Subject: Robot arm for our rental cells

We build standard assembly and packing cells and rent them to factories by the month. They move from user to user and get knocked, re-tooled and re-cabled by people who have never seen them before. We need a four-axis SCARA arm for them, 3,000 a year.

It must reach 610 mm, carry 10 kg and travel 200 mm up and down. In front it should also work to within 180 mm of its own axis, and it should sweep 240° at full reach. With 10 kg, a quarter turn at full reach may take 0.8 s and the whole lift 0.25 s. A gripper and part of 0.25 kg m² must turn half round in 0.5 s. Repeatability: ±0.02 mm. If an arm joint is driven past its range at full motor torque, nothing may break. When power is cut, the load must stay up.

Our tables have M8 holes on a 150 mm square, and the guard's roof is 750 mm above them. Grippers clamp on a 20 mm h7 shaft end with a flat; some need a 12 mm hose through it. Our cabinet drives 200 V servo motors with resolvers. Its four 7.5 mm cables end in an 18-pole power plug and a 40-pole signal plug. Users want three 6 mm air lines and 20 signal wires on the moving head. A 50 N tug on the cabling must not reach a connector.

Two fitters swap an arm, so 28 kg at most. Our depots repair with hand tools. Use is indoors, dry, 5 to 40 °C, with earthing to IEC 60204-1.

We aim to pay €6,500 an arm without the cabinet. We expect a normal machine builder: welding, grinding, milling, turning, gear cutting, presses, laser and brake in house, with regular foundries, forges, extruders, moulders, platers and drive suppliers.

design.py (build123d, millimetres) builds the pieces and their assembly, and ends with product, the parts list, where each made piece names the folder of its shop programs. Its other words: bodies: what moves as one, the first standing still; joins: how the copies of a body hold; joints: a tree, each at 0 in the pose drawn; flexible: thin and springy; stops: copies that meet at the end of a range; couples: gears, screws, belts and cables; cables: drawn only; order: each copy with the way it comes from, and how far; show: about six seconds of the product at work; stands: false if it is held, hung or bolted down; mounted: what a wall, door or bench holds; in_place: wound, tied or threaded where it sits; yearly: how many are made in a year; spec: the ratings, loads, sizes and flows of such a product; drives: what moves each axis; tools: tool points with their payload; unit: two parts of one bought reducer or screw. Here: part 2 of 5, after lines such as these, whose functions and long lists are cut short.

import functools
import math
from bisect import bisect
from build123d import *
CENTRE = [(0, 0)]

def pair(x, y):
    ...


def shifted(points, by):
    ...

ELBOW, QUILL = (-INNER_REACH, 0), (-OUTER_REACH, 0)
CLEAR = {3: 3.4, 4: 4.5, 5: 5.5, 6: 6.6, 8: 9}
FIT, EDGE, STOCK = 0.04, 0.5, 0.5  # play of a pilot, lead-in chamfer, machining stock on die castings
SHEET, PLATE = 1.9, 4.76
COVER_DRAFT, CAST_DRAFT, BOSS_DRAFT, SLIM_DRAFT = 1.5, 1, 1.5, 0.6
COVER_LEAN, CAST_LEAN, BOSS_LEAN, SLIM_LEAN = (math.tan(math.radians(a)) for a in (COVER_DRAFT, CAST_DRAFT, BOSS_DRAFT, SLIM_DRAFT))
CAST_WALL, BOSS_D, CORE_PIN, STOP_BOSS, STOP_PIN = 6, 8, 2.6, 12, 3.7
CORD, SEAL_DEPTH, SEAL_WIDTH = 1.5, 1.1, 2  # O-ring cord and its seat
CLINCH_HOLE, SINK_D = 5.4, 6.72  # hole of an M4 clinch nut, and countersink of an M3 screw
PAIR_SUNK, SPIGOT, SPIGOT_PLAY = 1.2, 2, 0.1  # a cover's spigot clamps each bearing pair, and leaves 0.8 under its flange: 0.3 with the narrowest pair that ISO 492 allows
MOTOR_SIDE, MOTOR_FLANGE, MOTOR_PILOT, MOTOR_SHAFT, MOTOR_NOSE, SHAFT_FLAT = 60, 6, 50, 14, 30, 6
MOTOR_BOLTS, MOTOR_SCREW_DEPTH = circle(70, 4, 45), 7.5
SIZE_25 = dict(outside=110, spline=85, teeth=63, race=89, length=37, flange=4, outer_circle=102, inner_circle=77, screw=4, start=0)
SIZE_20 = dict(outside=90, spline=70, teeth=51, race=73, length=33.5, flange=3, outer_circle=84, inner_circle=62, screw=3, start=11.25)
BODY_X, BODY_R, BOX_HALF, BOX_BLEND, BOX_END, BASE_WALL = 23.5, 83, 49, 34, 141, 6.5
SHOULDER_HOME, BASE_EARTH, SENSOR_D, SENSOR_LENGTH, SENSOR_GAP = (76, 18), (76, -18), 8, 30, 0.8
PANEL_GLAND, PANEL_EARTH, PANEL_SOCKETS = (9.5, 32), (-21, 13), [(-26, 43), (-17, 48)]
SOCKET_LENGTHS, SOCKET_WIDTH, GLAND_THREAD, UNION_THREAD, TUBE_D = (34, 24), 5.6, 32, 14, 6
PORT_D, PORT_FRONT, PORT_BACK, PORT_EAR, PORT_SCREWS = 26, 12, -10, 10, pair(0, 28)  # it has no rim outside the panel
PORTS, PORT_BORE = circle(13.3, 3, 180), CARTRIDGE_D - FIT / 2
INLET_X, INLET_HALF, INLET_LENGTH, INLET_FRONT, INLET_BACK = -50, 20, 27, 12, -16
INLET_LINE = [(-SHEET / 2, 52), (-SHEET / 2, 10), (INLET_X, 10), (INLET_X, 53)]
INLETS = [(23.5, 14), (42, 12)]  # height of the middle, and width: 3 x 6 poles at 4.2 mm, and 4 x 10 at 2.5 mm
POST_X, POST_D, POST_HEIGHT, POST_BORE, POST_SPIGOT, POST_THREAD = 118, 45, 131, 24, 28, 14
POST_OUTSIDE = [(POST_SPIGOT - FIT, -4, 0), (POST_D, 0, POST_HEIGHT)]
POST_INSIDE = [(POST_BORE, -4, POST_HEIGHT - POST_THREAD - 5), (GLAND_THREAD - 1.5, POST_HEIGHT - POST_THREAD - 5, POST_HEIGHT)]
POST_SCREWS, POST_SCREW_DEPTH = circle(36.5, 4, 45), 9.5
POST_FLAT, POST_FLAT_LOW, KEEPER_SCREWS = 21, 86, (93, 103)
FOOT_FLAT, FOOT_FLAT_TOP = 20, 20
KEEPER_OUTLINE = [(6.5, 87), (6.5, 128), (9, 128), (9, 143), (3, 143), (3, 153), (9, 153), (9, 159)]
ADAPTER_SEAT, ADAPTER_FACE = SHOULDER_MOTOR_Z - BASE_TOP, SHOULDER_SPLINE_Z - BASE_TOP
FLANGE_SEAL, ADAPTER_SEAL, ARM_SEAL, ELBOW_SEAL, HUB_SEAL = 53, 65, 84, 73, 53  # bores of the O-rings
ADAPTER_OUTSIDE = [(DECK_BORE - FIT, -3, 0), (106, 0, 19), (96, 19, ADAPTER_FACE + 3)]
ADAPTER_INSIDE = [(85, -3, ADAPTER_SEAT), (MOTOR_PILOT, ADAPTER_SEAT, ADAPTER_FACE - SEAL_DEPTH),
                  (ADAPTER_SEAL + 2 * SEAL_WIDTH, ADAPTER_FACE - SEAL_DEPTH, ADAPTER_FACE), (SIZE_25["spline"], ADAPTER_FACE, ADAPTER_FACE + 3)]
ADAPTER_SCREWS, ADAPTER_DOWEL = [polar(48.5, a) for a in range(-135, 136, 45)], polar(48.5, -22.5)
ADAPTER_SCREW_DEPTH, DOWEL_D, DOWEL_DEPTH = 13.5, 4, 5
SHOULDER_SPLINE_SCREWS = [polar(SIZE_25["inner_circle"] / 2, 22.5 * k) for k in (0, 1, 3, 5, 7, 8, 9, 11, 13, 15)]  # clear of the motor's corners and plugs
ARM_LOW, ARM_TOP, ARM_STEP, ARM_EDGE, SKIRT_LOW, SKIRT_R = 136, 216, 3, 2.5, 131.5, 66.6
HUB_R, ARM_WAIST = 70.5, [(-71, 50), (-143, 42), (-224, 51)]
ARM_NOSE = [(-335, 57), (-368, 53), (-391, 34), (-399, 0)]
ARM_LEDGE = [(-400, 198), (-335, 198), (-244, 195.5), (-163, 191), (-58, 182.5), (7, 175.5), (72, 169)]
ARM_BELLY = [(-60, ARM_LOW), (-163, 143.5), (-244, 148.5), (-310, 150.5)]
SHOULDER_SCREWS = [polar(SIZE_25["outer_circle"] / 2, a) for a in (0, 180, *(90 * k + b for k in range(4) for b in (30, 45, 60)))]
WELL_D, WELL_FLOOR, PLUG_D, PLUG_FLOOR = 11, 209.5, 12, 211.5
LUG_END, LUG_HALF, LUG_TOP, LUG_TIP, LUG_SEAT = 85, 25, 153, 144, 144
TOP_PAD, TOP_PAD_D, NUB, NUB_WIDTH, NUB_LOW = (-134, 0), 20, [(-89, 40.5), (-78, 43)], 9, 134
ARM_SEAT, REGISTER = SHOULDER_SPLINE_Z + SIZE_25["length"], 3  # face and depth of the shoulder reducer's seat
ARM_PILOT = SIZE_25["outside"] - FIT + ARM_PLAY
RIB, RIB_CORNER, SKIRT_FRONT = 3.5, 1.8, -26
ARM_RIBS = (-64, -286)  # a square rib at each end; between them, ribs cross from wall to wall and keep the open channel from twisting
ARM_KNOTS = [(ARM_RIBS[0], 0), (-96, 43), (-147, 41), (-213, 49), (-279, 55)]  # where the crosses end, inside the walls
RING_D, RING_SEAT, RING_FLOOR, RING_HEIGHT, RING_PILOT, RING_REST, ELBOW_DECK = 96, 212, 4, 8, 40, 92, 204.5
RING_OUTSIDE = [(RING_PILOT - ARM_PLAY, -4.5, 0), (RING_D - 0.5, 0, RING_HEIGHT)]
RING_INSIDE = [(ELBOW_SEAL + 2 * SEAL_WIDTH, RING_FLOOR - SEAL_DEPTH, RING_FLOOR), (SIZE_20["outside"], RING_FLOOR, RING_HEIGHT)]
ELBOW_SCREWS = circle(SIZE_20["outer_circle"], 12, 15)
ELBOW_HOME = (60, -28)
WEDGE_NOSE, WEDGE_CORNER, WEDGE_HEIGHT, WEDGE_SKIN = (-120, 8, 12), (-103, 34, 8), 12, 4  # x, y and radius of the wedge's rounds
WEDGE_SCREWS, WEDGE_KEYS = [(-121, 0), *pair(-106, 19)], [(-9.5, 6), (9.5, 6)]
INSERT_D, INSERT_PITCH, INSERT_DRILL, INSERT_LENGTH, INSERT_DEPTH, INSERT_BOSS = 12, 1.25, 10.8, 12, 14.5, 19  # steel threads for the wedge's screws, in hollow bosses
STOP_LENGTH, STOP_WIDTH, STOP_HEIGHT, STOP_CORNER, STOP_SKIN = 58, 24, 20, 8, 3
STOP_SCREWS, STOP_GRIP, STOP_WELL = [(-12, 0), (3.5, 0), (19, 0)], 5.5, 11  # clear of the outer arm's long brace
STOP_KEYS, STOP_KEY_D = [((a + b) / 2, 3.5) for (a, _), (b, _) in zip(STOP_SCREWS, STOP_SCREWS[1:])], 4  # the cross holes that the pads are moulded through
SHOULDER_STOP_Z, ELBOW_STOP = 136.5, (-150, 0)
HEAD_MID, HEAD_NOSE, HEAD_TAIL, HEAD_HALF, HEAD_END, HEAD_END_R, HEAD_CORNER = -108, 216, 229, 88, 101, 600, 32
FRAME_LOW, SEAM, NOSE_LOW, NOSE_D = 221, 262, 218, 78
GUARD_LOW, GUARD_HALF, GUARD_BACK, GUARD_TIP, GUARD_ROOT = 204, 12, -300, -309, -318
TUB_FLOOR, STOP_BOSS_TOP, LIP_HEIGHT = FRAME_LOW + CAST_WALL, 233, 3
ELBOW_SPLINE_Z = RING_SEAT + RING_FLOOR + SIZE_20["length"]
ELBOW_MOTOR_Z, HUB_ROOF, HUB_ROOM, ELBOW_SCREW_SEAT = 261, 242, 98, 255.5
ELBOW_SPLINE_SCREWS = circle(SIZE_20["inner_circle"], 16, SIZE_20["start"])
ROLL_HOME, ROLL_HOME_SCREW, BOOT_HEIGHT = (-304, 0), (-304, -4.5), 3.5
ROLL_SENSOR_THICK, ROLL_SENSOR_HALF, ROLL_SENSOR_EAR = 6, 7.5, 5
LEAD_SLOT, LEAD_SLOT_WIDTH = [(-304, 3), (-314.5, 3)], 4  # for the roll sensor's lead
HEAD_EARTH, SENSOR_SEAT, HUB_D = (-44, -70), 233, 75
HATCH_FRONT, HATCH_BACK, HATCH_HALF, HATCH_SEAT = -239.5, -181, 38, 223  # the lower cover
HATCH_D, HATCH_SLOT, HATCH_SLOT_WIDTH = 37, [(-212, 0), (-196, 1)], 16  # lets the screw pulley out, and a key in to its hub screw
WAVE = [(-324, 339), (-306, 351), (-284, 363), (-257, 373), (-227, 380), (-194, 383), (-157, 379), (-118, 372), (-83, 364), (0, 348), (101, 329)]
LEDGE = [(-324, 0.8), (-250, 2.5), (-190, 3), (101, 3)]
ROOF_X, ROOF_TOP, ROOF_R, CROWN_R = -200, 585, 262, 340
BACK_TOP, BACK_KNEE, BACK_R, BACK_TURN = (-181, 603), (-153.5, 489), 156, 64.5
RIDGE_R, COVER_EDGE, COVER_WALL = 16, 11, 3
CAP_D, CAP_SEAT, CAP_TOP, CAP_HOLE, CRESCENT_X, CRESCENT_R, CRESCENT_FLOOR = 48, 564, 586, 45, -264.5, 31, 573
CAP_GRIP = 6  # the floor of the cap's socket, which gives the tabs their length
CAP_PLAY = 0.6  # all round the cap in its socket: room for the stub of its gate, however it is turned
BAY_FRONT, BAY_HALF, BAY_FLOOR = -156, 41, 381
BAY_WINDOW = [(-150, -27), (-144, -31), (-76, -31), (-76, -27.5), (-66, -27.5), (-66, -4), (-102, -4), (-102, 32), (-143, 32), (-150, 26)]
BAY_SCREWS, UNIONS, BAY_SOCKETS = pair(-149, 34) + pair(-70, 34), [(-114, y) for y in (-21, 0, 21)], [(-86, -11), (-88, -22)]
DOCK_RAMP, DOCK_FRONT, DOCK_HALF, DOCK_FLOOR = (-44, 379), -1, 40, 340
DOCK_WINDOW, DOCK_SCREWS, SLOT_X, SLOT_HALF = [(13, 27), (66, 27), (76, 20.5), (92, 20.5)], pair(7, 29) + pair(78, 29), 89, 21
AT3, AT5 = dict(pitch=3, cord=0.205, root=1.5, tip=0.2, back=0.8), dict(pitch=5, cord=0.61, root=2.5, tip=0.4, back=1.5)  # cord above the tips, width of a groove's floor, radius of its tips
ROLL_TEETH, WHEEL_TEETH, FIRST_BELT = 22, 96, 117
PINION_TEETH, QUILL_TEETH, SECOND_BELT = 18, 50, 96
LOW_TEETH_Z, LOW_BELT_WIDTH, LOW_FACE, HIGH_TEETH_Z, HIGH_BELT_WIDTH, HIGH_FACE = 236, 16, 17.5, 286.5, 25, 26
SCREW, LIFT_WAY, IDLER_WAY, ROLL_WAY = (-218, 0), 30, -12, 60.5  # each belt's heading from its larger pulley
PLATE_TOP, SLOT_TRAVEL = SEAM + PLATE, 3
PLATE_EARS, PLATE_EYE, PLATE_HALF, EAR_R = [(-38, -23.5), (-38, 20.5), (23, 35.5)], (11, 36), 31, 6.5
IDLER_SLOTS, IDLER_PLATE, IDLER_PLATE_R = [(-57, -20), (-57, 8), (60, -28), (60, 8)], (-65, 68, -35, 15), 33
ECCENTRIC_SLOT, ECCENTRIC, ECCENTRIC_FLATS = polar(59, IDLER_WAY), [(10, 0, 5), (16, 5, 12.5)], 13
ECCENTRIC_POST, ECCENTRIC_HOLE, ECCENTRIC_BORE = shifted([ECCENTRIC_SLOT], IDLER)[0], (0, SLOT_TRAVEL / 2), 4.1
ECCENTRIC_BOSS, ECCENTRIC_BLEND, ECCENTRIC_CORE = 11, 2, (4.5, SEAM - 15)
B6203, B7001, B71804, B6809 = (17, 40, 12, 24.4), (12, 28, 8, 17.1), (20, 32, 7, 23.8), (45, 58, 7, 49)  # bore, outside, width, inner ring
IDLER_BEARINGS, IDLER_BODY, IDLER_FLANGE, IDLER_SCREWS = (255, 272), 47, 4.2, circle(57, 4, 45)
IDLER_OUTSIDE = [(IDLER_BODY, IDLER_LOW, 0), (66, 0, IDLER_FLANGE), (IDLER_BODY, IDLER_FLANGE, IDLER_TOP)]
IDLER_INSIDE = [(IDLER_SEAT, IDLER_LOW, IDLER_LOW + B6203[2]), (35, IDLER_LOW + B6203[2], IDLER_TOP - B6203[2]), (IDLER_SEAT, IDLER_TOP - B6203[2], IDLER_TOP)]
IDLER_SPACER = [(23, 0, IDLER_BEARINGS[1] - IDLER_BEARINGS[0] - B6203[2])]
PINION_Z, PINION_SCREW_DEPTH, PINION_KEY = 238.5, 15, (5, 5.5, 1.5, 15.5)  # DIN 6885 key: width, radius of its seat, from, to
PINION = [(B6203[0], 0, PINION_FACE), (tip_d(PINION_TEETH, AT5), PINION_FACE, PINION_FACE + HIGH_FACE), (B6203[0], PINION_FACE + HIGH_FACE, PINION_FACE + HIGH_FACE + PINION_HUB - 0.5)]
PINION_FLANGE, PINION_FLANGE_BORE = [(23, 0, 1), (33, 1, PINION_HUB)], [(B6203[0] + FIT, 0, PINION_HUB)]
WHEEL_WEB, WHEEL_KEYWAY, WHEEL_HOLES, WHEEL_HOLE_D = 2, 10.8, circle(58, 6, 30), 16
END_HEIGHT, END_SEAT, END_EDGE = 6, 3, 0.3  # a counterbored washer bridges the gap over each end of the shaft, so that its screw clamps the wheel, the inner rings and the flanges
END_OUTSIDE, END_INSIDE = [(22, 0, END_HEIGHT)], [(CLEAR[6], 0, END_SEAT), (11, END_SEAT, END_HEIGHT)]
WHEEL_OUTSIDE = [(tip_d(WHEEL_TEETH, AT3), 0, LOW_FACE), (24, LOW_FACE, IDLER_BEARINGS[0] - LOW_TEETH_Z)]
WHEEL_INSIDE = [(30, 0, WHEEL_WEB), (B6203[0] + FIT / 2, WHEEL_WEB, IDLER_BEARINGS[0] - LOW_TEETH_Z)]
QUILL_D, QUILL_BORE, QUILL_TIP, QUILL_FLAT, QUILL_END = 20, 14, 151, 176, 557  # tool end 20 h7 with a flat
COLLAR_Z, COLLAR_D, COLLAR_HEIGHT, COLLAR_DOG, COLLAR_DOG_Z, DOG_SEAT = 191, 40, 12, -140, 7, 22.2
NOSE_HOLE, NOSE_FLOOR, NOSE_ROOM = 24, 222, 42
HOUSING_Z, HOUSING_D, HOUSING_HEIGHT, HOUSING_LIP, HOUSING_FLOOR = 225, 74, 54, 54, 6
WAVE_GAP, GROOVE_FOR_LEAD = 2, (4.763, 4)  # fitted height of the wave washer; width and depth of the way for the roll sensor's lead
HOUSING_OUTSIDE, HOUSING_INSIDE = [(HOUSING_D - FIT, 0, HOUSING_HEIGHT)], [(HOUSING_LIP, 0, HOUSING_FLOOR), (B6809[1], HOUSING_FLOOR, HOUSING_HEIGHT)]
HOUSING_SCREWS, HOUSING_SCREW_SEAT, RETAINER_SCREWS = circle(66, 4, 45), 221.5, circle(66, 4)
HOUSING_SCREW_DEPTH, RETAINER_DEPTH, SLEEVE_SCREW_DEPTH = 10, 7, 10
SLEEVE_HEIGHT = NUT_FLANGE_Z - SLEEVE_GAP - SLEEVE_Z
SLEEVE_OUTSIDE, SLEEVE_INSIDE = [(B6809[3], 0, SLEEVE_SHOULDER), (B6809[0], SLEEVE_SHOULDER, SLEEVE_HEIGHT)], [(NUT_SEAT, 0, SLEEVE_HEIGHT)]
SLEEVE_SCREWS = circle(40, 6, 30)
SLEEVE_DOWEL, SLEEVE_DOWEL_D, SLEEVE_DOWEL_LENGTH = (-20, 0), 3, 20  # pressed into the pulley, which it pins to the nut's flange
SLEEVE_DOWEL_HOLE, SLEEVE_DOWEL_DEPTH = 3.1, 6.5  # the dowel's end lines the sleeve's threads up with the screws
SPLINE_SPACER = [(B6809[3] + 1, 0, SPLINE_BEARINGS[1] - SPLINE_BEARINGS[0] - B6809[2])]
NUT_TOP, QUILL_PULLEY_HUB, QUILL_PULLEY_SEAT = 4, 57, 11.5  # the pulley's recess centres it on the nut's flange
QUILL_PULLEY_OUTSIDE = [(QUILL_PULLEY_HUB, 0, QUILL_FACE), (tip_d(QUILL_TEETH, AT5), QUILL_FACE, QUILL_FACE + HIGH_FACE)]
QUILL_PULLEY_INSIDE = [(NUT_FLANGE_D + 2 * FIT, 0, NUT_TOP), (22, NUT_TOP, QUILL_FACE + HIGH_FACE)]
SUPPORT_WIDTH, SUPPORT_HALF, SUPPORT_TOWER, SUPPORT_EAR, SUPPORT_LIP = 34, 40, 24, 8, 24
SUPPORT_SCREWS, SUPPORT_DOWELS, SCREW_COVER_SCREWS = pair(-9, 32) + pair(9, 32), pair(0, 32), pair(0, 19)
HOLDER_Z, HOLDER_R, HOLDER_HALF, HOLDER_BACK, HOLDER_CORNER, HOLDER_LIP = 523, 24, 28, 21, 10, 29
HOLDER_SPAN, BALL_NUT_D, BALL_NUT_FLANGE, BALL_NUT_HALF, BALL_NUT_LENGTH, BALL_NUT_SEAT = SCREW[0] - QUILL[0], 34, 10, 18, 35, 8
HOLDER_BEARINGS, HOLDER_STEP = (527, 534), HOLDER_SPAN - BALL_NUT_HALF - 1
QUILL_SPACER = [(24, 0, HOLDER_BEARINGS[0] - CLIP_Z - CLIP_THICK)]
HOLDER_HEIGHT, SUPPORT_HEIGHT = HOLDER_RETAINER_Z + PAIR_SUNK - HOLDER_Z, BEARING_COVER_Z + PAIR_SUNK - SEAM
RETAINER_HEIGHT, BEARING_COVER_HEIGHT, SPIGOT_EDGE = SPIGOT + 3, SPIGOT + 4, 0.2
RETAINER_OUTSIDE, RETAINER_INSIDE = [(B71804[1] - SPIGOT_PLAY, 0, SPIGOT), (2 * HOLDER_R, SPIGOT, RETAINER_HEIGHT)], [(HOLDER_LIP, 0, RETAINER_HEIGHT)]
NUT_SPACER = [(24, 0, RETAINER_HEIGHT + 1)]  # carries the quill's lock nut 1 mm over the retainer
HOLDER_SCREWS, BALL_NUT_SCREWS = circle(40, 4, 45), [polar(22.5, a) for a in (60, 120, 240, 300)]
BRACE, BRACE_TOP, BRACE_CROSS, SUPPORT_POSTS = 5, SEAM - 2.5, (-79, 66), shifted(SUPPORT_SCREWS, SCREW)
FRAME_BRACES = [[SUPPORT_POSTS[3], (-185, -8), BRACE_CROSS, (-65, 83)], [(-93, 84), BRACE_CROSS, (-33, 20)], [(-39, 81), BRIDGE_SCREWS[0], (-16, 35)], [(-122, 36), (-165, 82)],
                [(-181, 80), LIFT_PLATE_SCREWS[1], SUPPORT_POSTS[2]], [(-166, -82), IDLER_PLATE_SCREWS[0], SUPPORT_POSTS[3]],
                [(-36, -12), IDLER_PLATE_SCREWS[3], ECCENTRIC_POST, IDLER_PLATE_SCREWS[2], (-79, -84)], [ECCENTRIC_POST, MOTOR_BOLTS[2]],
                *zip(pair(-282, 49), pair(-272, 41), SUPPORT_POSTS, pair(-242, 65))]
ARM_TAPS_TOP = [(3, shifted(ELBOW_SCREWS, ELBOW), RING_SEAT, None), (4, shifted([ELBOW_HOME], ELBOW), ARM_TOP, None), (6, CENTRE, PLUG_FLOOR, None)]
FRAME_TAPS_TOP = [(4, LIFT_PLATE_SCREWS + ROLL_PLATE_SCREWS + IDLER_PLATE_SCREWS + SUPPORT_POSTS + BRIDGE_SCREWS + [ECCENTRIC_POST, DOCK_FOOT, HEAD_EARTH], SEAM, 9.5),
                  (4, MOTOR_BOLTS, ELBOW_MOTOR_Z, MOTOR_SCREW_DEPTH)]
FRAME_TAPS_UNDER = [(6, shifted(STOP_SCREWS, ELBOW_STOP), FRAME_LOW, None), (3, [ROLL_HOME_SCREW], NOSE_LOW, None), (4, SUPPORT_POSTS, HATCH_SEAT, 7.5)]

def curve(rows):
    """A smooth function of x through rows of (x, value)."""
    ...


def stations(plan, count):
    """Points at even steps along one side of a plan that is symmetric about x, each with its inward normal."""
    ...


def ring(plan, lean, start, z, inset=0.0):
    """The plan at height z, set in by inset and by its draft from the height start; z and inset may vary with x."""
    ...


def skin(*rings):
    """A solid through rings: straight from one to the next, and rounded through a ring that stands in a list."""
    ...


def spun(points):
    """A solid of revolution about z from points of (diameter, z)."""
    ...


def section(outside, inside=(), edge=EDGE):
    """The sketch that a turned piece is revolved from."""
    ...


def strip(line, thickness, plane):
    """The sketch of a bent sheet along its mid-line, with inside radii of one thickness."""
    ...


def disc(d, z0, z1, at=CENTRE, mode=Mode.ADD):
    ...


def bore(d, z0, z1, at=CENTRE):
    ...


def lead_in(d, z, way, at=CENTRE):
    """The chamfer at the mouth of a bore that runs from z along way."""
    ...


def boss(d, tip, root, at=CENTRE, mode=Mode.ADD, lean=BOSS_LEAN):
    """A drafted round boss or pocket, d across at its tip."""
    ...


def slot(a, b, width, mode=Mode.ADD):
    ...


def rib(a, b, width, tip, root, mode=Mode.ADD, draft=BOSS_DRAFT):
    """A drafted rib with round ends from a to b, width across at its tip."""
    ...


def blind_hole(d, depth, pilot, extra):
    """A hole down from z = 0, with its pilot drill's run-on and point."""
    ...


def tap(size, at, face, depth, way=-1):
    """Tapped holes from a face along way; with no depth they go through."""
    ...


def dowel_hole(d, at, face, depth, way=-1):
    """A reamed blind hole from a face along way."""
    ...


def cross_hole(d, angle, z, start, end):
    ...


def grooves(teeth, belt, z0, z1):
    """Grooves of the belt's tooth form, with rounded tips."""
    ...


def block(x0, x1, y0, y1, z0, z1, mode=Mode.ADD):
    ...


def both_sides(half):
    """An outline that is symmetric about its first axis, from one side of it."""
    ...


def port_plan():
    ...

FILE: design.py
def make_tube_port():
    with BuildPart() as port:
        extrude(Pos(0, 0, PORT_BACK) * port_plan(), amount=-SHEET - PORT_BACK)
        disc(PORT_D, -SHEET, PORT_FRONT)
        bore(PORT_BORE, PORT_BACK, PORT_FRONT, PORTS)
        bore(4, PORT_BACK, -SHEET, PORT_SCREWS)
    return port.part


def make_socket_bracket():
    with BuildPart() as bracket:
        extrude(strip(INLET_LINE, SHEET, Plane.XZ), amount=INLET_HALF, both=True)
        with BuildSketch(Plane.YZ):
            with Locations((0, PANEL_GLAND[1])):
                Circle(GLAND_THREAD / 2 + 0.2)
        extrude(amount=-SHEET, mode=Mode.SUBTRACT)
        with BuildSketch(Plane.YZ.offset(INLET_X)):
            for z, width in INLETS:
                with Locations((0, z)):
                    Rectangle(INLET_LENGTH + 0.4, width + 0.4)
        extrude(amount=SHEET, both=True, mode=Mode.SUBTRACT)
    return bracket.part


def make_post():
    with BuildPart() as post:
        revolve(section(POST_OUTSIDE, POST_INSIDE), Axis.Z)
        bore(GLAND_THREAD, POST_HEIGHT - POST_THREAD, POST_HEIGHT)
        tap(4, POST_SCREWS, 0, POST_SCREW_DEPTH, way=1)
        block(POST_FLAT, POST_D, -POST_D, POST_D, POST_FLAT_LOW, POST_HEIGHT, Mode.SUBTRACT)
        block(FOOT_FLAT, POST_D, -POST_D, POST_D, 0, FOOT_FLAT_TOP, Mode.SUBTRACT)
        for z in KEEPER_SCREWS:
            cross_hole(3, 0, z, 0, POST_D)
    return post.part


def make_gland_keeper():
    """A strap that lies on the flats of the gland and of its nut, so that the swinging conduit can't undo them."""
    with BuildPart() as keeper:
        with BuildSketch() as plan:
            Polygon(*both_sides([(z, -y) for y, z in KEEPER_OUTLINE]), align=None)
            fillet(plan.vertices(), 1)
        extrude(amount=SHEET)
        bore(CLEAR[3], 0, SHEET, [(z, 0) for z in KEEPER_SCREWS])
    return keeper.part


def make_shoulder_adapter():
    with BuildPart() as adapter:
        revolve(section(ADAPTER_OUTSIDE, ADAPTER_INSIDE), Axis.Z)
        with BuildSketch(Plane.XY.offset(ADAPTER_SEAT)):
            Circle(FLANGE_SEAL / 2 + SEAL_WIDTH)
            Circle(FLANGE_SEAL / 2, mode=Mode.SUBTRACT)
        extrude(amount=SEAL_DEPTH, mode=Mode.SUBTRACT)
        bore(CLEAR[4], ADAPTER_SEAT, ADAPTER_FACE, SHOULDER_SPLINE_SCREWS)
        tap(4, MOTOR_BOLTS, ADAPTER_SEAT, MOTOR_SCREW_DEPTH, way=1)
        tap(5, ADAPTER_SCREWS, 0, ADAPTER_SCREW_DEPTH, way=1)
        dowel_hole(DOWEL_D + FIT / 2, ADAPTER_DOWEL, 0, DOWEL_DEPTH + 1, way=1)
    return adapter.part


# Inner arm

@functools.cache
def arm_plan():
    with BuildSketch() as plan:
        with BuildLine():
            tail = CenterArc((0, 0), HUB_R, -108, 216)
            flank = Spline(tail @ 1, *ARM_WAIST, ARM_NOSE[0], tangents=(tail % 1, (-1, 0)))
            nose = Spline(*ARM_NOSE, tangents=((-1, 0), (0, -1)))
            mirror([flank, nose], Plane.XZ)
        make_face()
    return stations(plan.sketch, 50)


def wedge_plan(inset):
    """The shoulder stop's outline: straight sides round its four rounds."""
    (x0, y0, r0), (x1, y1, r1) = WEDGE_NOSE, WEDGE_CORNER
    flank = math.degrees(math.atan2(y1 - y0, x1 - x0) + math.acos((r0 - r1) / math.hypot(x1 - x0, y1 - y0)))
    with BuildSketch() as plan:
        with BuildLine():
            corner, nose = CenterArc((x1, y1), r1 - inset, 0, flank), CenterArc((x0, y0), r0 - inset, flank, 180 - flank)
            mirror([corner, nose, Line(corner @ 1, nose @ 0)], Plane.XZ)
            for end in (corner @ 0, nose @ 1):
                Line(end, (end.X, -end.Y))
        make_face()
    return plan.sketch


@functools.cache
def arm_outside():
    """The stepped sides and the top with its wells, as the upper die forms them."""
    ledge = curve(ARM_LEDGE)
    arm = functools.partial(ring, arm_plan(), CAST_LEAN, ARM_LOW)
    with BuildPart() as lug:
        with BuildSketch(Plane.XY.offset(ARM_LOW - 3)):
            with Locations((LUG_END - 20, 0)):
                RectangleRounded(40, 2 * LUG_HALF, 6)
        extrude(amount=LUG_TOP - ARM_LOW + 10, taper=SLIM_DRAFT)
        split(bisect_by=Plane((LUG_END, 0, LUG_TIP), z_dir=(LUG_TOP - LUG_TIP, 0, LUG_END - HUB_R)), keep=Keep.BOTTOM)
        boss(WELL_D, LUG_SEAT, LUG_TOP + 10, [SHOULDER_HOME], Mode.SUBTRACT)
    with BuildPart() as outside:
        add(skin(arm(ARM_LOW - 10), arm(ledge), arm(lambda x: ledge(x) + ARM_STEP, ARM_STEP), arm(ARM_TOP - ARM_EDGE, ARM_STEP),
                 [arm(ARM_TOP - 0.3 * ARM_EDGE, ARM_STEP + 0.3 * ARM_EDGE)], arm(ARM_TOP, ARM_STEP + ARM_EDGE)))
        add(lug.part)
        boss(TOP_PAD_D, ARM_TOP + 1, ARM_TOP - 1, [TOP_PAD], lean=0.5)
        boss(CLEAR[8], ARM_TOP - 2, ARM_TOP + 2, [TOP_PAD], Mode.SUBTRACT, 0.1)
        boss(WELL_D - 0.6, WELL_FLOOR, ARM_TOP + 1, SHOULDER_SCREWS, Mode.SUBTRACT, 0.05)
        boss(PLUG_D, PLUG_FLOOR, ARM_TOP + 1, CENTRE, Mode.SUBTRACT, 0.05)
        boss(RING_D - 2 * STOCK - 0.4, RING_SEAT + STOCK, ARM_TOP + 1, [ELBOW], Mode.SUBTRACT, 0.05)
    return outside.part


@functools.cache
def arm_belly():
    """All that lies under the arm's lower edge, along which the die parts."""
    with BuildPart() as belly:
        with BuildSketch(Plane.XZ):
            with BuildLine():
                rise = Spline(*ARM_BELLY, tangents=((-1, 0), (-1, 0)))
                Polyline(rise @ 1, (-450, ARM_BELLY[-1][1]), (-450, 90), (140, 90), (140, ARM_LOW), rise @ 0)
            make_face()
        extrude(amount=130, both=True)
    return belly.part


def arm_ribs(root):
    """A block across the arm, less the round-cornered cells between its ribs."""
    back, front = ARM_RIBS
    with BuildPart() as ribs:
        block(front - 10, back + 10, -HUB_R, HUB_R, ARM_LOW, root)
        with BuildSketch(Plane.XY.offset(ARM_LOW)) as cells:
            with Locations(((back + front) / 2, 0)):
                Rectangle(back - front + 40, 3 * HUB_R)
            with Locations((back, 0), (front, 0)):
                Rectangle(RIB, 3 * HUB_R, mode=Mode.SUBTRACT)
            for near, far in zip(ARM_KNOTS, ARM_KNOTS[1:]):
                for a, b in zip(pair(*near), pair(*far)[::-1]):
                    slot(a, b, RIB - 0.2, Mode.SUBTRACT)
            fillet(cells.vertices().filter_by(lambda v: front < v.X < back and abs(v.Y) < 10), RIB_CORNER)
        extrude(amount=root - ARM_LOW, taper=SLIM_DRAFT, mode=Mode.SUBTRACT)
    return ribs.part


@functools.cache
def arm_core():
    """The belly and the ribbed room inside, as the lower die forms them."""
    ledge, roof = curve(ARM_LEDGE), ARM_TOP - CAST_WALL
    arm = functools.partial(ring, arm_plan(), CAST_LEAN, ARM_LOW)
    root, seat, hub = roof + 1, ARM_SEAT - STOCK, 2 * SKIRT_R
    with BuildPart() as skirt:
        add(spun([(hub, SKIRT_LOW), (hub + 0.4, ARM_LOW + 1), (hub - 4.8, ARM_LOW + 1), (hub - 4.4, SKIRT_LOW)]))
        split(bisect_by=Plane((SKIRT_FRONT, 0, ARM_LOW), z_dir=(5, 0, 1)), keep=Keep.TOP)
    with BuildPart() as core:
        add(skin(arm(ARM_LOW - 8, BASE_WALL), arm(lambda x: ledge(x) - 2.5, BASE_WALL), arm(lambda x: ledge(x) + 0.5, ARM_STEP + CAST_WALL), arm(roof - 2, ARM_STEP + CAST_WALL), arm(roof, ARM_STEP + CAST_WALL + 2)))
        add(arm_ribs(root), mode=Mode.SUBTRACT)
        add(arm_belly())
        add(skirt.part, mode=Mode.SUBTRACT)
        add(spun([(ARM_SEAL - 4, root), (ARM_SEAL - 3, seat), (ARM_SEAL + 7, seat), (ARM_SEAL + 8, root)]), mode=Mode.SUBTRACT)
        boss(WELL_D + 3.5, seat, root, SHOULDER_SCREWS, Mode.SUBTRACT)
        boss(CLEAR[5] - 1.2, WELL_FLOOR, seat - 1, SHOULDER_SCREWS)
        register, deck, stop = SIZE_25["outside"] - 2 * STOCK, ELBOW_DECK - STOCK, SHOULDER_STOP_Z - STOCK
        mouth, web = ARM_SEAT - REGISTER, roof - 3
        add(spun([(register - 4, root), (register - 3.5, seat), (register - 0.2, seat), (register, mouth), (register + 6, mouth), (register + 6.6, web), (register + 17, web), (register + 17.3, root)]), mode=Mode.SUBTRACT)
        add(Pos(*ELBOW) * spun([(0, root), (0, RING_SEAT - 5), (72, RING_SEAT - 5), (75, deck), (RING_REST - 1, deck), (RING_D + 6, root)]), mode=Mode.SUBTRACT)
        boss(RING_PILOT - 2 * STOCK - 0.4, RING_SEAT + STOCK, deck, [ELBOW])
        boss(INSERT_BOSS, stop, root, WEDGE_SCREWS, Mode.SUBTRACT, SLIM_LEAN)
        boss(INSERT_DRILL - 2.1, roof - 2, stop - 1, WEDGE_SCREWS, lean=SLIM_LEAN)
        for start, end in zip(*(pair(*p) for p in NUB)):
            rib(start, end, NUB_WIDTH, NUB_LOW, root, Mode.SUBTRACT, SLIM_DRAFT)
        boss(14, ARM_SEAT + 1, root, CENTRE, Mode.SUBTRACT)
        boss(BOSS_D, ELBOW_DECK + 2, root, shifted([ELBOW_HOME], ELBOW), Mode.SUBTRACT)
        rib((HUB_R + 0.5, -19), (HUB_R + 3, 7), 6, LUG_SEAT + 3.5, ARM_LOW - 1)
    return core.part


@functools.cache
def make_inner_arm():
    with BuildPart() as arm:
        add(arm_outside())
        add(arm_core(), mode=Mode.SUBTRACT)
        bore(ARM_PILOT, ARM_SEAT - REGISTER - 1, ARM_SEAT)
        lead_in(ARM_PILOT, ARM_SEAT - REGISTER, 1)
        bore(ARM_SEAL + 2 * SEAL_WIDTH, ARM_SEAT, ARM_SEAT + SEAL_DEPTH)
        bore(CLEAR[5], ARM_SEAT, ARM_TOP, SHOULDER_SCREWS)
        bore(RING_D, RING_SEAT, ARM_TOP + 1, [ELBOW])
        bore(RING_REST, ELBOW_DECK - 1, ELBOW_DECK, [ELBOW])
        bore(RING_PILOT, ELBOW_DECK, RING_SEAT, [ELBOW])
        lead_in(RING_D, ARM_TOP, -1, [ELBOW])
        lead_in(RING_PILOT, RING_SEAT, -1, [ELBOW])
        extrude(Pos(0, 0, SHOULDER_STOP_Z) * wedge_plan(0), amount=1, dir=(0, 0, -1), mode=Mode.SUBTRACT)
        with Locations(*[Location((*p, SHOULDER_STOP_Z), (180, 0, 0)) for p in WEDGE_SCREWS]):
            add(blind_hole(INSERT_D, INSERT_DEPTH, INSERT_DRILL, 3 * INSERT_PITCH), mode=Mode.SUBTRACT)
        tap(6, [SHOULDER_HOME], ARM_LOW, None, way=1)
        for row in ARM_TAPS_TOP:
            tap(*row)
    return arm.part


def make_elbow_ring():
    with BuildPart() as elbow_ring:
        revolve(section(RING_OUTSIDE, RING_INSIDE), Axis.Z)
        bore(CLEAR[3], 0, RING_FLOOR, ELBOW_SCREWS)
    return elbow_ring.part


def elbow_stop_plan(inset):
    with BuildSketch() as plan:
        RectangleRounded(STOP_LENGTH - 2 * inset, STOP_WIDTH - 2 * inset, STOP_CORNER - inset)
    return plan.sketch


def stop_core(plan, height, plane, keys):
    with BuildPart() as core:
        extrude(plan, amount=height, dir=(0, 0, 1))
        with BuildSketch(plane) as holes:
            with Locations(*keys):
                Circle(STOP_KEY_D / 2)
        extrude(holes.sketch, amount=150, both=True, mode=Mode.SUBTRACT)
    return core.part


def wedge_core():
    return stop_core(wedge_plan(WEDGE_SKIN), WEDGE_HEIGHT, Plane.YZ, WEDGE_KEYS)


def elbow_stop_core():
    return stop_core(elbow_stop_plan(STOP_SKIN), STOP_HEIGHT, Plane.XZ, STOP_KEYS)


def stop_block(core, height, screws):
    with BuildPart() as stop:
        add(core)
        with Locations(*[(x, y, height) for x, y in screws]):
            CounterBoreHole(CLEAR[6] / 2, STOP_WELL / 2, height - STOP_GRIP)
    return stop.part


def stop_pad(plan, height, core):
    """A skin round the steel core, and through its cross holes."""
    with BuildPart() as pad:
        extrude(plan, amount=height, dir=(0, 0, 1))
        fillet(pad.edges().group_by(Axis.Z)[-1], 1)
        add(core, mode=Mode.SUBTRACT)
    return pad.part


def make_stop_block():
    return stop_block(wedge_core(), WEDGE_HEIGHT, WEDGE_SCREWS)


def make_stop_pad():
    return stop_pad(wedge_plan(0), WEDGE_HEIGHT, wedge_core())


def make_elbow_stop_block():
    return stop_block(elbow_stop_core(), STOP_HEIGHT, STOP_SCREWS)


def make_elbow_stop_pad():
    return stop_pad(elbow_stop_plan(0), STOP_HEIGHT, elbow_stop_core())


# Outer arm

@functools.cache
def head_plan():
    with BuildSketch() as plan:
        with BuildLine():
            EllipticalCenterArc((HEAD_MID, 0), HEAD_NOSE, HEAD_HALF, 90, arc_size=180)
            EllipticalCenterArc((HEAD_MID, 0), HEAD_TAIL, HEAD_HALF, -90, arc_size=180)
        make_face()
        with Locations((HEAD_END - HEAD_END_R, 0)):
            Circle(HEAD_END_R, mode=Mode.INTERSECT)
        fillet(plan.vertices().filter_by(lambda v: v.X > 0), HEAD_CORNER)
    return stations(plan.sketch, 50)


def hatch_outline(play):
    with BuildSketch() as plan:
        with Locations(((HATCH_FRONT + HATCH_BACK) / 2, 0)):
            RectangleRounded(HATCH_BACK - HATCH_FRONT + 2 * play, 2 * (HATCH_HALF + play), 6)
    return plan.sketch


@functools.cache
def frame_outside():
    """The side with the lip for the cover, the nose with its sensor guard, and the room for the elbow reducer."""
    side = functools.partial(ring, head_plan(), -CAST_LEAN, SEAM)
    spline, pilot = SIZE_20["spline"] - 2 * STOCK, MOTOR_PILOT - 2 * STOCK
    with BuildPart() as guard:
        for z, front, half in ((FRAME_LOW + 1, GUARD_ROOT - 2, GUARD_HALF + 1), (GUARD_LOW, GUARD_TIP, GUARD_HALF)):
            with BuildSketch(Plane.XY.offset(z)) as plan:
                with Locations((GUARD_BACK + (z - GUARD_LOW) * BOSS_LEAN, 0)):
                    Rectangle(GUARD_BACK - front, 2 * half, align=(Align.MAX, Align.CENTER))
                fillet(plan.vertices().group_by(Axis.X)[0], 5)
        loft()
        with BuildSketch(Plane.XY.offset(NOSE_LOW)):
            with Locations((ROLL_HOME[0] - ROLL_SENSOR_THICK / 2 - 0.2, 0)):
                RectangleRounded(20, 2 * ROLL_SENSOR_HALF + 0.8, 0.8, align=(Align.MIN, Align.CENTER))
        extrude(amount=NOSE_LOW - GUARD_LOW + 1, dir=(0, 0, -1), taper=-BOSS_DRAFT, mode=Mode.SUBTRACT)
    with BuildPart() as outside:
        add(skin(side(FRAME_LOW, 1.5), [side(FRAME_LOW + 0.45, 0.45)], side(FRAME_LOW + 1.5), side(SEAM)))
        add(skin(side(SEAM - 1, COVER_WALL + 0.2), side(SEAM + LIP_HEIGHT, COVER_WALL + 0.7)))
        block(SLOT_X, HEAD_END, -SLOT_HALF - COVER_WALL - 1, SLOT_HALF + COVER_WALL + 1, SEAM, SEAM + LIP_HEIGHT, Mode.SUBTRACT)
        boss(NOSE_D, NOSE_LOW, FRAME_LOW + 1, [QUILL], lean=0.5)
        add(guard.part)
        extrude(Pos(0, 0, HATCH_SEAT) * hatch_outline(0.5), amount=HATCH_SEAT - NOSE_LOW + 1, dir=(0, 0, -1), taper=-3, mode=Mode.SUBTRACT)
        boss(*ECCENTRIC_CORE, FRAME_LOW - 1, [ECCENTRIC_POST], Mode.SUBTRACT)
        boss(NOSE_HOLE, NOSE_FLOOR + 1, NOSE_LOW - 1, [QUILL], Mode.SUBTRACT, 0.05)
        boss(7.6, HOUSING_SCREW_SEAT, NOSE_LOW - 1, shifted(HOUSING_SCREWS, QUILL), Mode.SUBTRACT, 0.05)
        add(spun([(0, FRAME_LOW - 1), (HUB_ROOM + 1.2, FRAME_LOW - 1), (HUB_ROOM, HUB_ROOF - 2), (HUB_ROOM - 4, HUB_ROOF), (spline, HUB_ROOF), (spline - 0.6, ELBOW_SPLINE_Z - STOCK),
                  (pilot, ELBOW_SPLINE_Z - STOCK), (pilot - 0.7, ELBOW_MOTOR_Z + 1), (0, ELBOW_MOTOR_Z + 1)]), mode=Mode.SUBTRACT)
    return outside.part

@functools.cache
def frame_core():
    """The tub between the elbow hub, the nose seat, the braces and the posts, as the upper die forms it."""
    side = functools.partial(ring, head_plan(), -CAST_LEAN, SEAM)
    root, top, face = TUB_FLOOR - 1, SEAM + STOCK, ELBOW_MOTOR_Z + STOCK
    with BuildPart() as post:
        boss(ECCENTRIC_BOSS, top, TUB_FLOOR, lean=CAST_LEAN)
        disc(2 * ECCENTRIC_BOSS, root, TUB_FLOOR)
        fillet(post.edges().filter_by(GeomType.CIRCLE).group_by(Axis.Z)[1].sort_by(SortBy.RADIUS)[0], ECCENTRIC_BLEND)
    with BuildPart() as core:
        add(skin(side(TUB_FLOOR, CAST_WALL + 2), side(TUB_FLOOR + 2, CAST_WALL), side(SEAM + 8, CAST_WALL)))
        add(spun([(0, root), (HUB_ROOM + 12, root), (HUB_ROOM + 10.5, HUB_ROOF + 3), (HUB_ROOM + 5, HUB_ROOF + CAST_WALL), (HUB_D + 1, HUB_ROOF + CAST_WALL), (HUB_D, face), (0, face)]), mode=Mode.SUBTRACT)
        boss(BOSS_D + 1, face, HUB_ROOF + 1, MOTOR_BOLTS, Mode.SUBTRACT)
        for line in FRAME_BRACES:
            for a, b in zip(line, line[1:]):
                rib(a, b, BRACE, BRACE_TOP, root, Mode.SUBTRACT, CAST_DRAFT)
        boss(5, ELBOW_SCREW_SEAT + STOCK, face + 1, ELBOW_SPLINE_SCREWS)
        boss(CORE_PIN, face - 3 * CORE_PIN, face + 1, MOTOR_BOLTS)
        boss(HOUSING_D - 2 * STOCK - 0.2, HOUSING_Z + STOCK, TUB_FLOOR + 1, [QUILL])
        boss(NOSE_ROOM, NOSE_FLOOR, TUB_FLOOR + 1, [QUILL], lean=0.05)
        rib(*LEAD_SLOT, LEAD_SLOT_WIDTH + 0.4, FRAME_LOW, TUB_FLOOR + 1)
        boss(LEAD_SLOT_WIDTH, NOSE_LOW - 0.5, FRAME_LOW + 1, LEAD_SLOT[:1])
        rib(*pair(GUARD_TIP - 4, GUARD_HALF - 5), RIB, NOSE_LOW + 1, TUB_FLOOR + 1)
        boss(HATCH_D, HATCH_SEAT - 1, TUB_FLOOR + 1, [SCREW])
        rib(*HATCH_SLOT, HATCH_SLOT_WIDTH, HATCH_SEAT - 1, TUB_FLOOR + 1)
        for x, y in FRAME_TAPS_TOP[0][1]:
            if math.hypot(x, y) < 68 or abs(y) >= 70:
                way = (0, math.copysign(10, y)) if abs(y) >= 70 else (-x / 5, -y / 5)
                rib((x, y), (x + way[0], y + way[1]), RIB, HUB_ROOF + 4, root, Mode.SUBTRACT, CAST_DRAFT)
        boss(BOSS_D, top, root, [p for p in FRAME_TAPS_TOP[0][1] if p != ECCENTRIC_POST], Mode.SUBTRACT, CAST_LEAN)
        add(Pos(*ECCENTRIC_POST) * post.part, mode=Mode.SUBTRACT)
        boss(CORE_PIN, top - 3 * CORE_PIN, top + 1, [ECCENTRIC_POST])
        for x, y in shifted(SUPPORT_DOWELS, SCREW):
            rib((x - 4, y), (x + 4, y), BOSS_D - 0.5, top, root, Mode.SUBTRACT, CAST_DRAFT)
        boss(STOP_BOSS, STOP_BOSS_TOP, root, FRAME_TAPS_UNDER[0][1], Mode.SUBTRACT)
        boss(STOP_PIN, FRAME_LOW - 1, STOP_BOSS_TOP + 1, FRAME_TAPS_UNDER[0][1])
        boss(2 * SENSOR_D, SENSOR_SEAT, root, [ELBOW_HOME], Mode.SUBTRACT)
        boss(SENSOR_D - 2.2, FRAME_LOW - 1, SENSOR_SEAT + 1, [ELBOW_HOME])
    return core.part


@functools.cache
def make_outer_arm():
    with BuildPart() as frame:
        add(frame_outside())
        add(frame_core(), mode=Mode.SUBTRACT)
        bore(BOSS_D + 1, SEAM, SEAM + 1, FRAME_TAPS_TOP[0][1])
        bore(2 * BOSS_D, SEAM, SEAM + 1, shifted(SUPPORT_DOWELS, SCREW) + [ECCENTRIC_POST])
        for place in shifted(SUPPORT_DOWELS, SCREW):
            dowel_hole(DOWEL_D - FIT / 2, place, SEAM, DOWEL_DEPTH)
        bore(83, ELBOW_MOTOR_Z, ELBOW_MOTOR_Z + 1)
        bore(MOTOR_PILOT, HUB_ROOF, ELBOW_MOTOR_Z)
        bore(MOTOR_PILOT + 2 * SEAL_WIDTH, ELBOW_MOTOR_Z - SEAL_DEPTH, ELBOW_MOTOR_Z)
        bore(SIZE_20["spline"], HUB_ROOF - 1, ELBOW_SPLINE_Z)
        lead_in(SIZE_20["spline"], HUB_ROOF, 1)
        bore(HUB_SEAL + 2 * SEAL_WIDTH, ELBOW_SPLINE_Z, ELBOW_SPLINE_Z + SEAL_DEPTH)
        bore(CLEAR[3], HUB_ROOF + 1, ELBOW_MOTOR_Z, ELBOW_SPLINE_SCREWS)
        bore(6, ELBOW_SCREW_SEAT, ELBOW_MOTOR_Z, ELBOW_SPLINE_SCREWS)
        bore(HOUSING_D, HOUSING_Z, TUB_FLOOR + 2, [QUILL])
        bore(CLEAR[4], NOSE_LOW, HOUSING_Z, shifted(HOUSING_SCREWS, QUILL))
        bore(SENSOR_D, FRAME_LOW, SENSOR_SEAT, [ELBOW_HOME])
        for row in FRAME_TAPS_TOP:
            tap(*row)
        for row in FRAME_TAPS_UNDER:
            tap(*row, way=1)
    return frame.part


def make_lower_cover():
    with BuildPart() as cover:
        extrude(hatch_outline(0), amount=SHEET)
        bore(CLEAR[4], 0, SHEET, SUPPORT_POSTS)
    return cover.part


# Cover

def cover_body(wall):
    """The cover's shape set in by wall: sides with the wave-shaped ledge, crowned roof and sweeping back."""
    wave, ledge = curve(WAVE), curve(LEDGE)
    side = functools.partial(ring, head_plan(), COVER_LEAN, SEAM)
    with BuildPart() as sky:
        block(-350, -150, -150, 150, 520, 720)
        with BuildSketch(Plane.XZ):
            with BuildLine():
                arc = CenterArc((ROOF_X, ROOF_TOP - ROOF_R), ROOF_R - wall, 70, 57)
                Polyline(arc @ 1, ((arc @ 1).X, ROOF_TOP - CROWN_R), ((arc @ 0).X, ROOF_TOP - CROWN_R), arc @ 0)
            make_face()
        revolve(axis=Axis((0, 0, ROOF_TOP - CROWN_R), (1, 0, 0)), mode=Mode.SUBTRACT)
    with BuildPart() as body:
        with BuildSketch(Plane.XZ):
            with BuildLine():
                steep = Line(BACK_TOP, BACK_KNEE)
                sweep_out = JernArc(steep @ 1, steep % 1, BACK_R, BACK_TURN)
                tail = Line(sweep_out @ 1, sweep_out @ 1 + (sweep_out % 1) * 175)
                Polyline(tail @ 1, ((tail @ 1).X, 200), (-340, 200), (-340, BACK_TOP[1]), BACK_TOP)
            make_face()
            if wall:
                offset(amount=-wall, kind=Kind.INTERSECTION)
        extrude(amount=100, both=True)
        add(sky.part, mode=Mode.SUBTRACT)
        fillet(body.edges().filter_by(lambda e: e.center().Z > 560 and e.bounding_box().size.Y > 150), RIDGE_R - wall)
        add(skin(side(SEAM - wall, wall), side(lambda x: wave(x) - 0.4 * wall, wall), side(lambda x: wave(x) + ledge(x) - 0.4 * wall, lambda x: ledge(x) + wall),
                 side(600, lambda x: ledge(x) + wall)), mode=Mode.INTERSECT)
        fillet(body.edges().filter_by(lambda e: (p := e @ 0.5).Z > wave(p.X) + 6 and abs(p.Y) > 20), COVER_EDGE - wall)
    return body.part


def cover_recesses(wall):
    """Cuts the cap's socket, the bay for the user plate, the dock for the conduit and the slot down the back, grown by wall."""
    boss(CAP_D + 2 * max(CAP_PLAY, wall), CAP_SEAT - CAP_GRIP * wall / COVER_WALL, ROOF_TOP + 5, [QUILL], Mode.SUBTRACT, CAST_LEAN)
    boss(2 * (CRESCENT_R + wall), CRESCENT_FLOOR - wall, ROOF_TOP + 5, [(CRESCENT_X, 0)], Mode.SUBTRACT)
    with BuildSketch(Plane.XY.offset(BAY_FLOOR - wall)) as bay:
        with Locations((BAY_FRONT - wall, 0)):
            RectangleRounded(130, 2 * (BAY_HALF + wall), 3 + wall, align=(Align.MIN, Align.CENTER))
    extrude(bay.sketch, amount=170, taper=-COVER_DRAFT, mode=Mode.SUBTRACT)
    with BuildSketch(Plane.XY.offset(DOCK_FLOOR - wall)) as floor:
        with Locations((DOCK_FRONT - 0.4 * wall, 0)):
            Rectangle(130, 2 * (DOCK_HALF + wall), align=(Align.MIN, Align.CENTER))
    with BuildSketch(Plane.XY.offset(DOCK_RAMP[1] - wall)) as mouth:
        with Locations((DOCK_RAMP[0] - 0.4 * wall, 0)):
            Rectangle(180, 2 * (DOCK_HALF + wall + 3), align=(Align.MIN, Align.CENTER))
    loft([floor.sketch, mouth.sketch], ruled=True, mode=Mode.SUBTRACT)
    with BuildSketch(Plane.XY.offset(SEAM - 5)) as slot:
        with Locations((SLOT_X + 1.2 + 0.1 * wall, 0)):
            Rectangle(30, 2 * (SLOT_HALF + wall), align=(Align.MIN, Align.CENTER))
    extrude(slot.sketch, amount=DOCK_FLOOR - SEAM + 7 - wall, taper=-CAST_DRAFT, mode=Mode.SUBTRACT)


@functools.cache
def cover_outside():
    """All that the cavity half forms."""
    with BuildPart() as outside:
        add(cover_body(0))
        cover_recesses(0)
        boss(CAP_HOLE, CAP_SEAT - CAP_GRIP - 0.5, CAP_SEAT + 1, [QUILL], Mode.SUBTRACT, CAST_LEAN)
        for outline, screws, floor in ((BAY_WINDOW, BAY_SCREWS, BAY_FLOOR), (both_sides([(x, -y) for x, y in DOCK_WINDOW]), DOCK_SCREWS, DOCK_FLOOR)):
            with BuildSketch(Plane.XY.offset(floor - COVER_WALL - 0.5)) as window:
                Polygon(*outline, align=None)
                fillet(window.vertices(), 1.5)
            extrude(amount=COVER_WALL + 1, mode=Mode.SUBTRACT)
            bore(CLEAR[4], floor - COVER_WALL - 0.5, floor + 0.5, screws)
    return outside.part


@functools.cache
def cover_room():
    with BuildPart() as room:
        add(cover_body(COVER_WALL))
        cover_recesses(COVER_WALL)
    return room.part


@functools.cache
def make_cover():
    with BuildPart() as cover:
        add(cover_outside())
        add(cover_room(), mode=Mode.SUBTRACT)
    return cover.part


CAP_HEIGHT, CAP_SPIGOT, CAP_BEAD, CAP_TAB, CAP_LOW = CAP_TOP - CAP_SEAT, CAP_HOLE - 0.3, CAP_HOLE + 0.7, 8, -CAP_GRIP - 2.7
CAP_OUTSIDE = [(CAP_D - 0.8, CAP_HEIGHT), (CAP_D, 0), (CAP_SPIGOT, 0), (CAP_SPIGOT, 0.25 - CAP_GRIP), (CAP_BEAD, -CAP_GRIP - 0.6), (CAP_BEAD, -CAP_GRIP - 0.9), (CAP_SPIGOT - 0.3, CAP_LOW)]
CAP_INSIDE = [(CAP_SPIGOT - 2.8, CAP_HEIGHT - COVER_WALL), (CAP_SPIGOT - 1.9, CAP_LOW - 1)]


def cap_body(points, radius):
    """Revolved from points of (diameter, z) that run down from its rounded top edge."""
    with BuildPart() as body:
        add(spun([(0, points[0][1]), *points, (0, points[-1][1])]))
        fillet(body.edges().filter_by(GeomType.CIRCLE).sort_by(Axis.Z)[-1], radius)
    return body.part


def cap_outside():
    return cap_body(CAP_OUTSIDE, 2)


def cap_room():
    """The hollow and the gaps between the four tabs."""
    with BuildPart() as room:
        with BuildSketch():
            Circle(CAP_D / 2 + 1)
            with PolarLocations(0, 2, angular_range=180):
                Rectangle(2 * CAP_D, CAP_TAB, mode=Mode.SUBTRACT)
        extrude(amount=CAP_LOW - 1)
        add(cap_body(CAP_INSIDE, 0.8))
    return room.part


def make_cap():
    """Four tabs snap into the roof over the quill; it pulls off with some 30 N for tool lines that run through the hollow shaft."""
    with BuildPart() as cap:
        add(cap_outside())
        add(cap_room(), mode=Mode.SUBTRACT)
    return cap.part


# Belt drives

def motor_plate(side, heading):
    """With its ears toward -x, or, with side -1, toward +x."""
    with BuildPart() as plate:
        with BuildSketch() as plan:
            (x0, _), _, (_, y2) = PLATE_EARS
            corners = [(PLATE_HALF, -PLATE_HALF), (PLATE_HALF, y2 + EAR_R - 0.5), (PLATE_EYE[0] - EAR_R, y2 + EAR_R - 0.5), (-EAR_R, PLATE_HALF), (x0 - EAR_R, PLATE_HALF), (x0 - EAR_R, -PLATE_HALF)]
            Polygon(*[(side * x, y) for x, y in corners[::side]], align=None)
            fillet(plan.vertices(), 6)
            Circle(MOTOR_PILOT / 2 + 0.1, mode=Mode.SUBTRACT)
            with Locations((side * PLATE_EYE[0], PLATE_EYE[1])):
                Circle(2.5, mode=Mode.SUBTRACT)
            with Locations(*[(side * x, y) for x, y in PLATE_EARS]):
                SlotCenterToCenter(SLOT_TRAVEL, CLEAR[4], rotation=heading, mode=Mode.SUBTRACT)
        extrude(amount=PLATE)
        bore(4, 0, PLATE, MOTOR_BOLTS)
    return plate.part


def make_motor_plate():
    return motor_plate(1, LIFT_WAY)


def make_roll_motor_plate():
    return motor_plate(-1, ROLL_WAY)


def make_idler_plate():
    with BuildPart() as plate:
        with BuildSketch() as plan:
            front, back, near, far = IDLER_PLATE
            with Locations(((front + back) / 2, (near + far) / 2)):
                Rectangle(back - front, far - near)
            Circle(IDLER_PLATE_R)
            fillet(plan.vertices().filter_by(lambda v: abs(v.Y) > 1), 6)
            Circle(IDLER_BODY / 2 + 0.1, mode=Mode.SUBTRACT)
            with Locations(*IDLER_SLOTS):
                SlotCenterToCenter(SLOT_TRAVEL, CLEAR[4], rotation=IDLER_WAY, mode=Mode.SUBTRACT)
            with Locations(ECCENTRIC_SLOT):
                SlotCenterToCenter(SLOT_TRAVEL, ECCENTRIC[0][0] + 0.2, rotation=IDLER_WAY + 90, mode=Mode.SUBTRACT)
        extrude(amount=PLATE)
        bore(4, 0, PLATE, IDLER_SCREWS)
    return plate.part


def make_eccentric():
    with BuildPart() as eccentric:
        revolve(section(ECCENTRIC), Axis.Z)
        d, low, high = ECCENTRIC[1]
        for side in (1, -1):
            block(*sorted((side * ECCENTRIC_FLATS / 2, side * d)), -d, d, low, high, Mode.SUBTRACT)
        bore(ECCENTRIC_BORE, 0, high, [ECCENTRIC_HOLE])
    return eccentric.part


def make_idler_housing():
    with BuildPart() as housing:
        revolve(section(IDLER_OUTSIDE, IDLER_INSIDE), Axis.Z)
        bore(CLEAR[4], 0, IDLER_FLANGE, IDLER_SCREWS)
    return housing.part


def spacer(steps, shaft):
    with BuildPart() as tube:
        revolve(section(steps, [(shaft + 0.1, 0, steps[0][2])], 0.3), Axis.Z)
    return tube.part


def make_idler_spacer():
    return spacer(IDLER_SPACER, B6203[0])


def make_spline_spacer():
    return spacer(SPLINE_SPACER, B6809[0])


def make_quill_spacer():
    return spacer(QUILL_SPACER, QUILL_D)


def make_nut_spacer():
    return spacer(NUT_SPACER, QUILL_D)


def key_seat(key, reach, mode=Mode.SUBTRACT):
    """A round-ended key, or its seat, along z on the +x side."""
    width, floor, z0, z1 = key
    with BuildSketch(Plane.YZ.offset(floor)) as seat:
        with Locations((0, (z0 + z1) / 2)):
            SlotOverall(z1 - z0, width, rotation=90)
    extrude(seat.sketch, amount=reach, mode=mode)


def make_idler_shaft():
    with BuildPart() as shaft:
        revolve(section(PINION), Axis.Z)
        grooves(PINION_TEETH, AT5, *PINION[1][1:])
        key_seat(PINION_KEY, 4)
        tap(6, CENTRE, 0, PINION_SCREW_DEPTH, way=1)
        tap(6, CENTRE, PINION[-1][2], PINION_SCREW_DEPTH)
    return shaft.part


def make_pinion_flange():
    with BuildPart() as flange:
        revolve(section(PINION_FLANGE, PINION_FLANGE_BORE), Axis.Z)
    return flange.part


def make_idler_wheel():
    with BuildPart() as wheel:
        revolve(section(WHEEL_OUTSIDE, WHEEL_INSIDE), Axis.Z)
        grooves(WHEEL_TEETH, AT3, 0, LOW_FACE)
        bore(WHEEL_HOLE_D, 0, LOW_FACE, WHEEL_HOLES)
        block(0, WHEEL_KEYWAY, -PINION_KEY[0] / 2, PINION_KEY[0] / 2, *WHEEL_INSIDE[1][1:], Mode.SUBTRACT)
    return wheel.part


def make_wheel_washer():
    with BuildPart() as end:
        revolve(section(END_OUTSIDE, END_INSIDE, END_EDGE), Axis.Z)
    return end.part


def make_quill_pulley():
    with BuildPart() as pulley:
        revolve(section(QUILL_PULLEY_OUTSIDE, QUILL_PULLEY_INSIDE), Axis.Z)
        grooves(QUILL_TEETH, AT5, *QUILL_PULLEY_OUTSIDE[1][1:])
        top = QUILL_PULLEY_OUTSIDE[1][2]
        with Locations(*[(x, y, top) for x, y in SLEEVE_SCREWS]):
            CounterBoreHole(CLEAR[3] / 2, 3, top - QUILL_PULLEY_SEAT)
        dowel_hole(SLEEVE_DOWEL_D - FIT / 2, SLEEVE_DOWEL, NUT_TOP, DOWEL_DEPTH, way=1)
    return pulley.part


# Quill and lift

def make_spline_housing():
    with BuildPart() as housing:
        revolve(section(HOUSING_OUTSIDE, HOUSING_INSIDE), Axis.Z)
        tap(4, HOUSING_SCREWS, 0, HOUSING_SCREW_DEPTH, way=1)
        tap(3, RETAINER_SCREWS, HOUSING_HEIGHT, RETAINER_DEPTH)
        (width, depth), y = GROOVE_FOR_LEAD, LEAD_SLOT[0][1]
        block(-HOUSING_D, 0, y - width / 2, y + width / 2, 0, depth, Mode.SUBTRACT)
    return housing.part


def make_spline_sleeve():
    with BuildPart() as sleeve:
        revolve(section(SLEEVE_OUTSIDE, SLEEVE_INSIDE), Axis.Z)
        tap(3, SLEEVE_SCREWS, SLEEVE_HEIGHT, SLEEVE_SCREW_DEPTH)
        with Locations((*SLEEVE_DOWEL, SLEEVE_HEIGHT)):
            add(blind_hole(SLEEVE_DOWEL_HOLE, SLEEVE_DOWEL_DEPTH - 1, SLEEVE_DOWEL_HOLE, 1), mode=Mode.SUBTRACT)
    return sleeve.part


def make_spline_retainer():
    with BuildPart() as retainer:
        with BuildSketch():
            Circle(HOUSING_D / 2)
            Circle(HOUSING_LIP / 2, mode=Mode.SUBTRACT)
            with Locations(*RETAINER_SCREWS):
                Circle(CLEAR[3] / 2, mode=Mode.SUBTRACT)
        extrude(amount=SHEET)
    return retainer.part


def make_holder_retainer():
    """Its screws are countersunk, as it rises to just under the cap's tabs."""
    with BuildPart() as retainer:
        revolve(section(RETAINER_OUTSIDE, RETAINER_INSIDE, SPIGOT_EDGE), Axis.Z)
        with Locations(*[(x, y, RETAINER_HEIGHT) for x, y in HOLDER_SCREWS]):
            CounterSinkHole(CLEAR[3] / 2, SINK_D / 2, counter_sink_angle=90)
    return retainer.part


def bearing_cover_plan():
    with BuildSketch() as plan:
        RectangleRounded(SUPPORT_WIDTH, 2 * SUPPORT_TOWER, 10)
    return plan.sketch


def make_bearing_cover():
    """Its screws are countersunk, as the second roll belt passes over them."""
    with BuildPart() as cover:
        extrude(Pos(0, 0, SPIGOT) * bearing_cover_plan(), amount=BEARING_COVER_HEIGHT - SPIGOT)
        disc(B7001[1] - SPIGOT_PLAY, 0, SPIGOT)
        bore(SUPPORT_LIP, 0, BEARING_COVER_HEIGHT)
        with Locations(*[(x, y, BEARING_COVER_HEIGHT) for x, y in SCREW_COVER_SCREWS]):
            CounterSinkHole(CLEAR[3] / 2, SINK_D / 2, counter_sink_angle=90)
    return cover.part


def support_plan():
    with BuildSketch() as plan:
        RectangleRounded(SUPPORT_WIDTH, 2 * SUPPORT_HALF, 8)
    return plan.sketch


def make_screw_housing():
    with BuildPart() as housing:
        extrude(support_plan(), amount=SUPPORT_HEIGHT)
        for side in (1, -1):
            block(-SUPPORT_WIDTH, SUPPORT_WIDTH, *sorted((side * SUPPORT_TOWER, side * 50)), SUPPORT_EAR, SUPPORT_HEIGHT, Mode.SUBTRACT)
        with Locations((0, 0, SUPPORT_HEIGHT)):
            CounterBoreHole(SUPPORT_LIP / 2, B7001[1] / 2, 2 * B7001[2] + PAIR_SUNK)
        lead_in(B7001[1], SUPPORT_HEIGHT, -1)
        bore(CLEAR[4], 0, SUPPORT_EAR, SUPPORT_SCREWS)
        bore(DOWEL_D + FIT / 4, 0, SUPPORT_EAR, SUPPORT_DOWELS)
        tap(3, SCREW_COVER_SCREWS, SUPPORT_HEIGHT, RETAINER_DEPTH)
    return housing.part


def holder_plan():
    with BuildSketch() as plan:
        with BuildLine():
            nose = CenterArc((0, 0), HOLDER_R, 95, 170)
            side = FilletPolyline(nose @ 0, (HOLDER_SPAN - 13, HOLDER_HALF), (HOLDER_SPAN + HOLDER_BACK, HOLDER_HALF), (HOLDER_SPAN + HOLDER_BACK, 0), radius=HOLDER_CORNER)
            mirror(side, Plane.XZ)
        make_face()
    return plan.sketch


def make_spline_holder():
    with BuildPart() as holder:
        extrude(holder_plan(), amount=HOLDER_HEIGHT)
        with Locations((0, 0, HOLDER_HEIGHT)):
            CounterBoreHole(HOLDER_LIP / 2, B71804[1] / 2, 2 * B71804[2] + PAIR_SUNK)
        lead_in(B71804[1], HOLDER_HEIGHT, -1)
        block(HOLDER_STEP, 2 * HOLDER_SPAN, -2 * HOLDER_HALF, 2 * HOLDER_HALF, 0, BALL_NUT_SEAT, Mode.SUBTRACT)
        bore(BALL_NUT_D, 0, HOLDER_HEIGHT, [(HOLDER_SPAN, 0)])
        lead_in(BALL_NUT_D, BALL_NUT_SEAT, 1, [(HOLDER_SPAN, 0)])
        bore(CLEAR[5], 0, HOLDER_HEIGHT, shifted(BALL_NUT_SCREWS, (HOLDER_SPAN, 0)))
        tap(3, HOLDER_SCREWS, HOLDER_HEIGHT, RETAINER_DEPTH)
    return holder.part


COLLAR_OUTSIDE, COLLAR_INSIDE = [(COLLAR_D, 0, COLLAR_HEIGHT)], [(QUILL_D, 0, COLLAR_HEIGHT)]
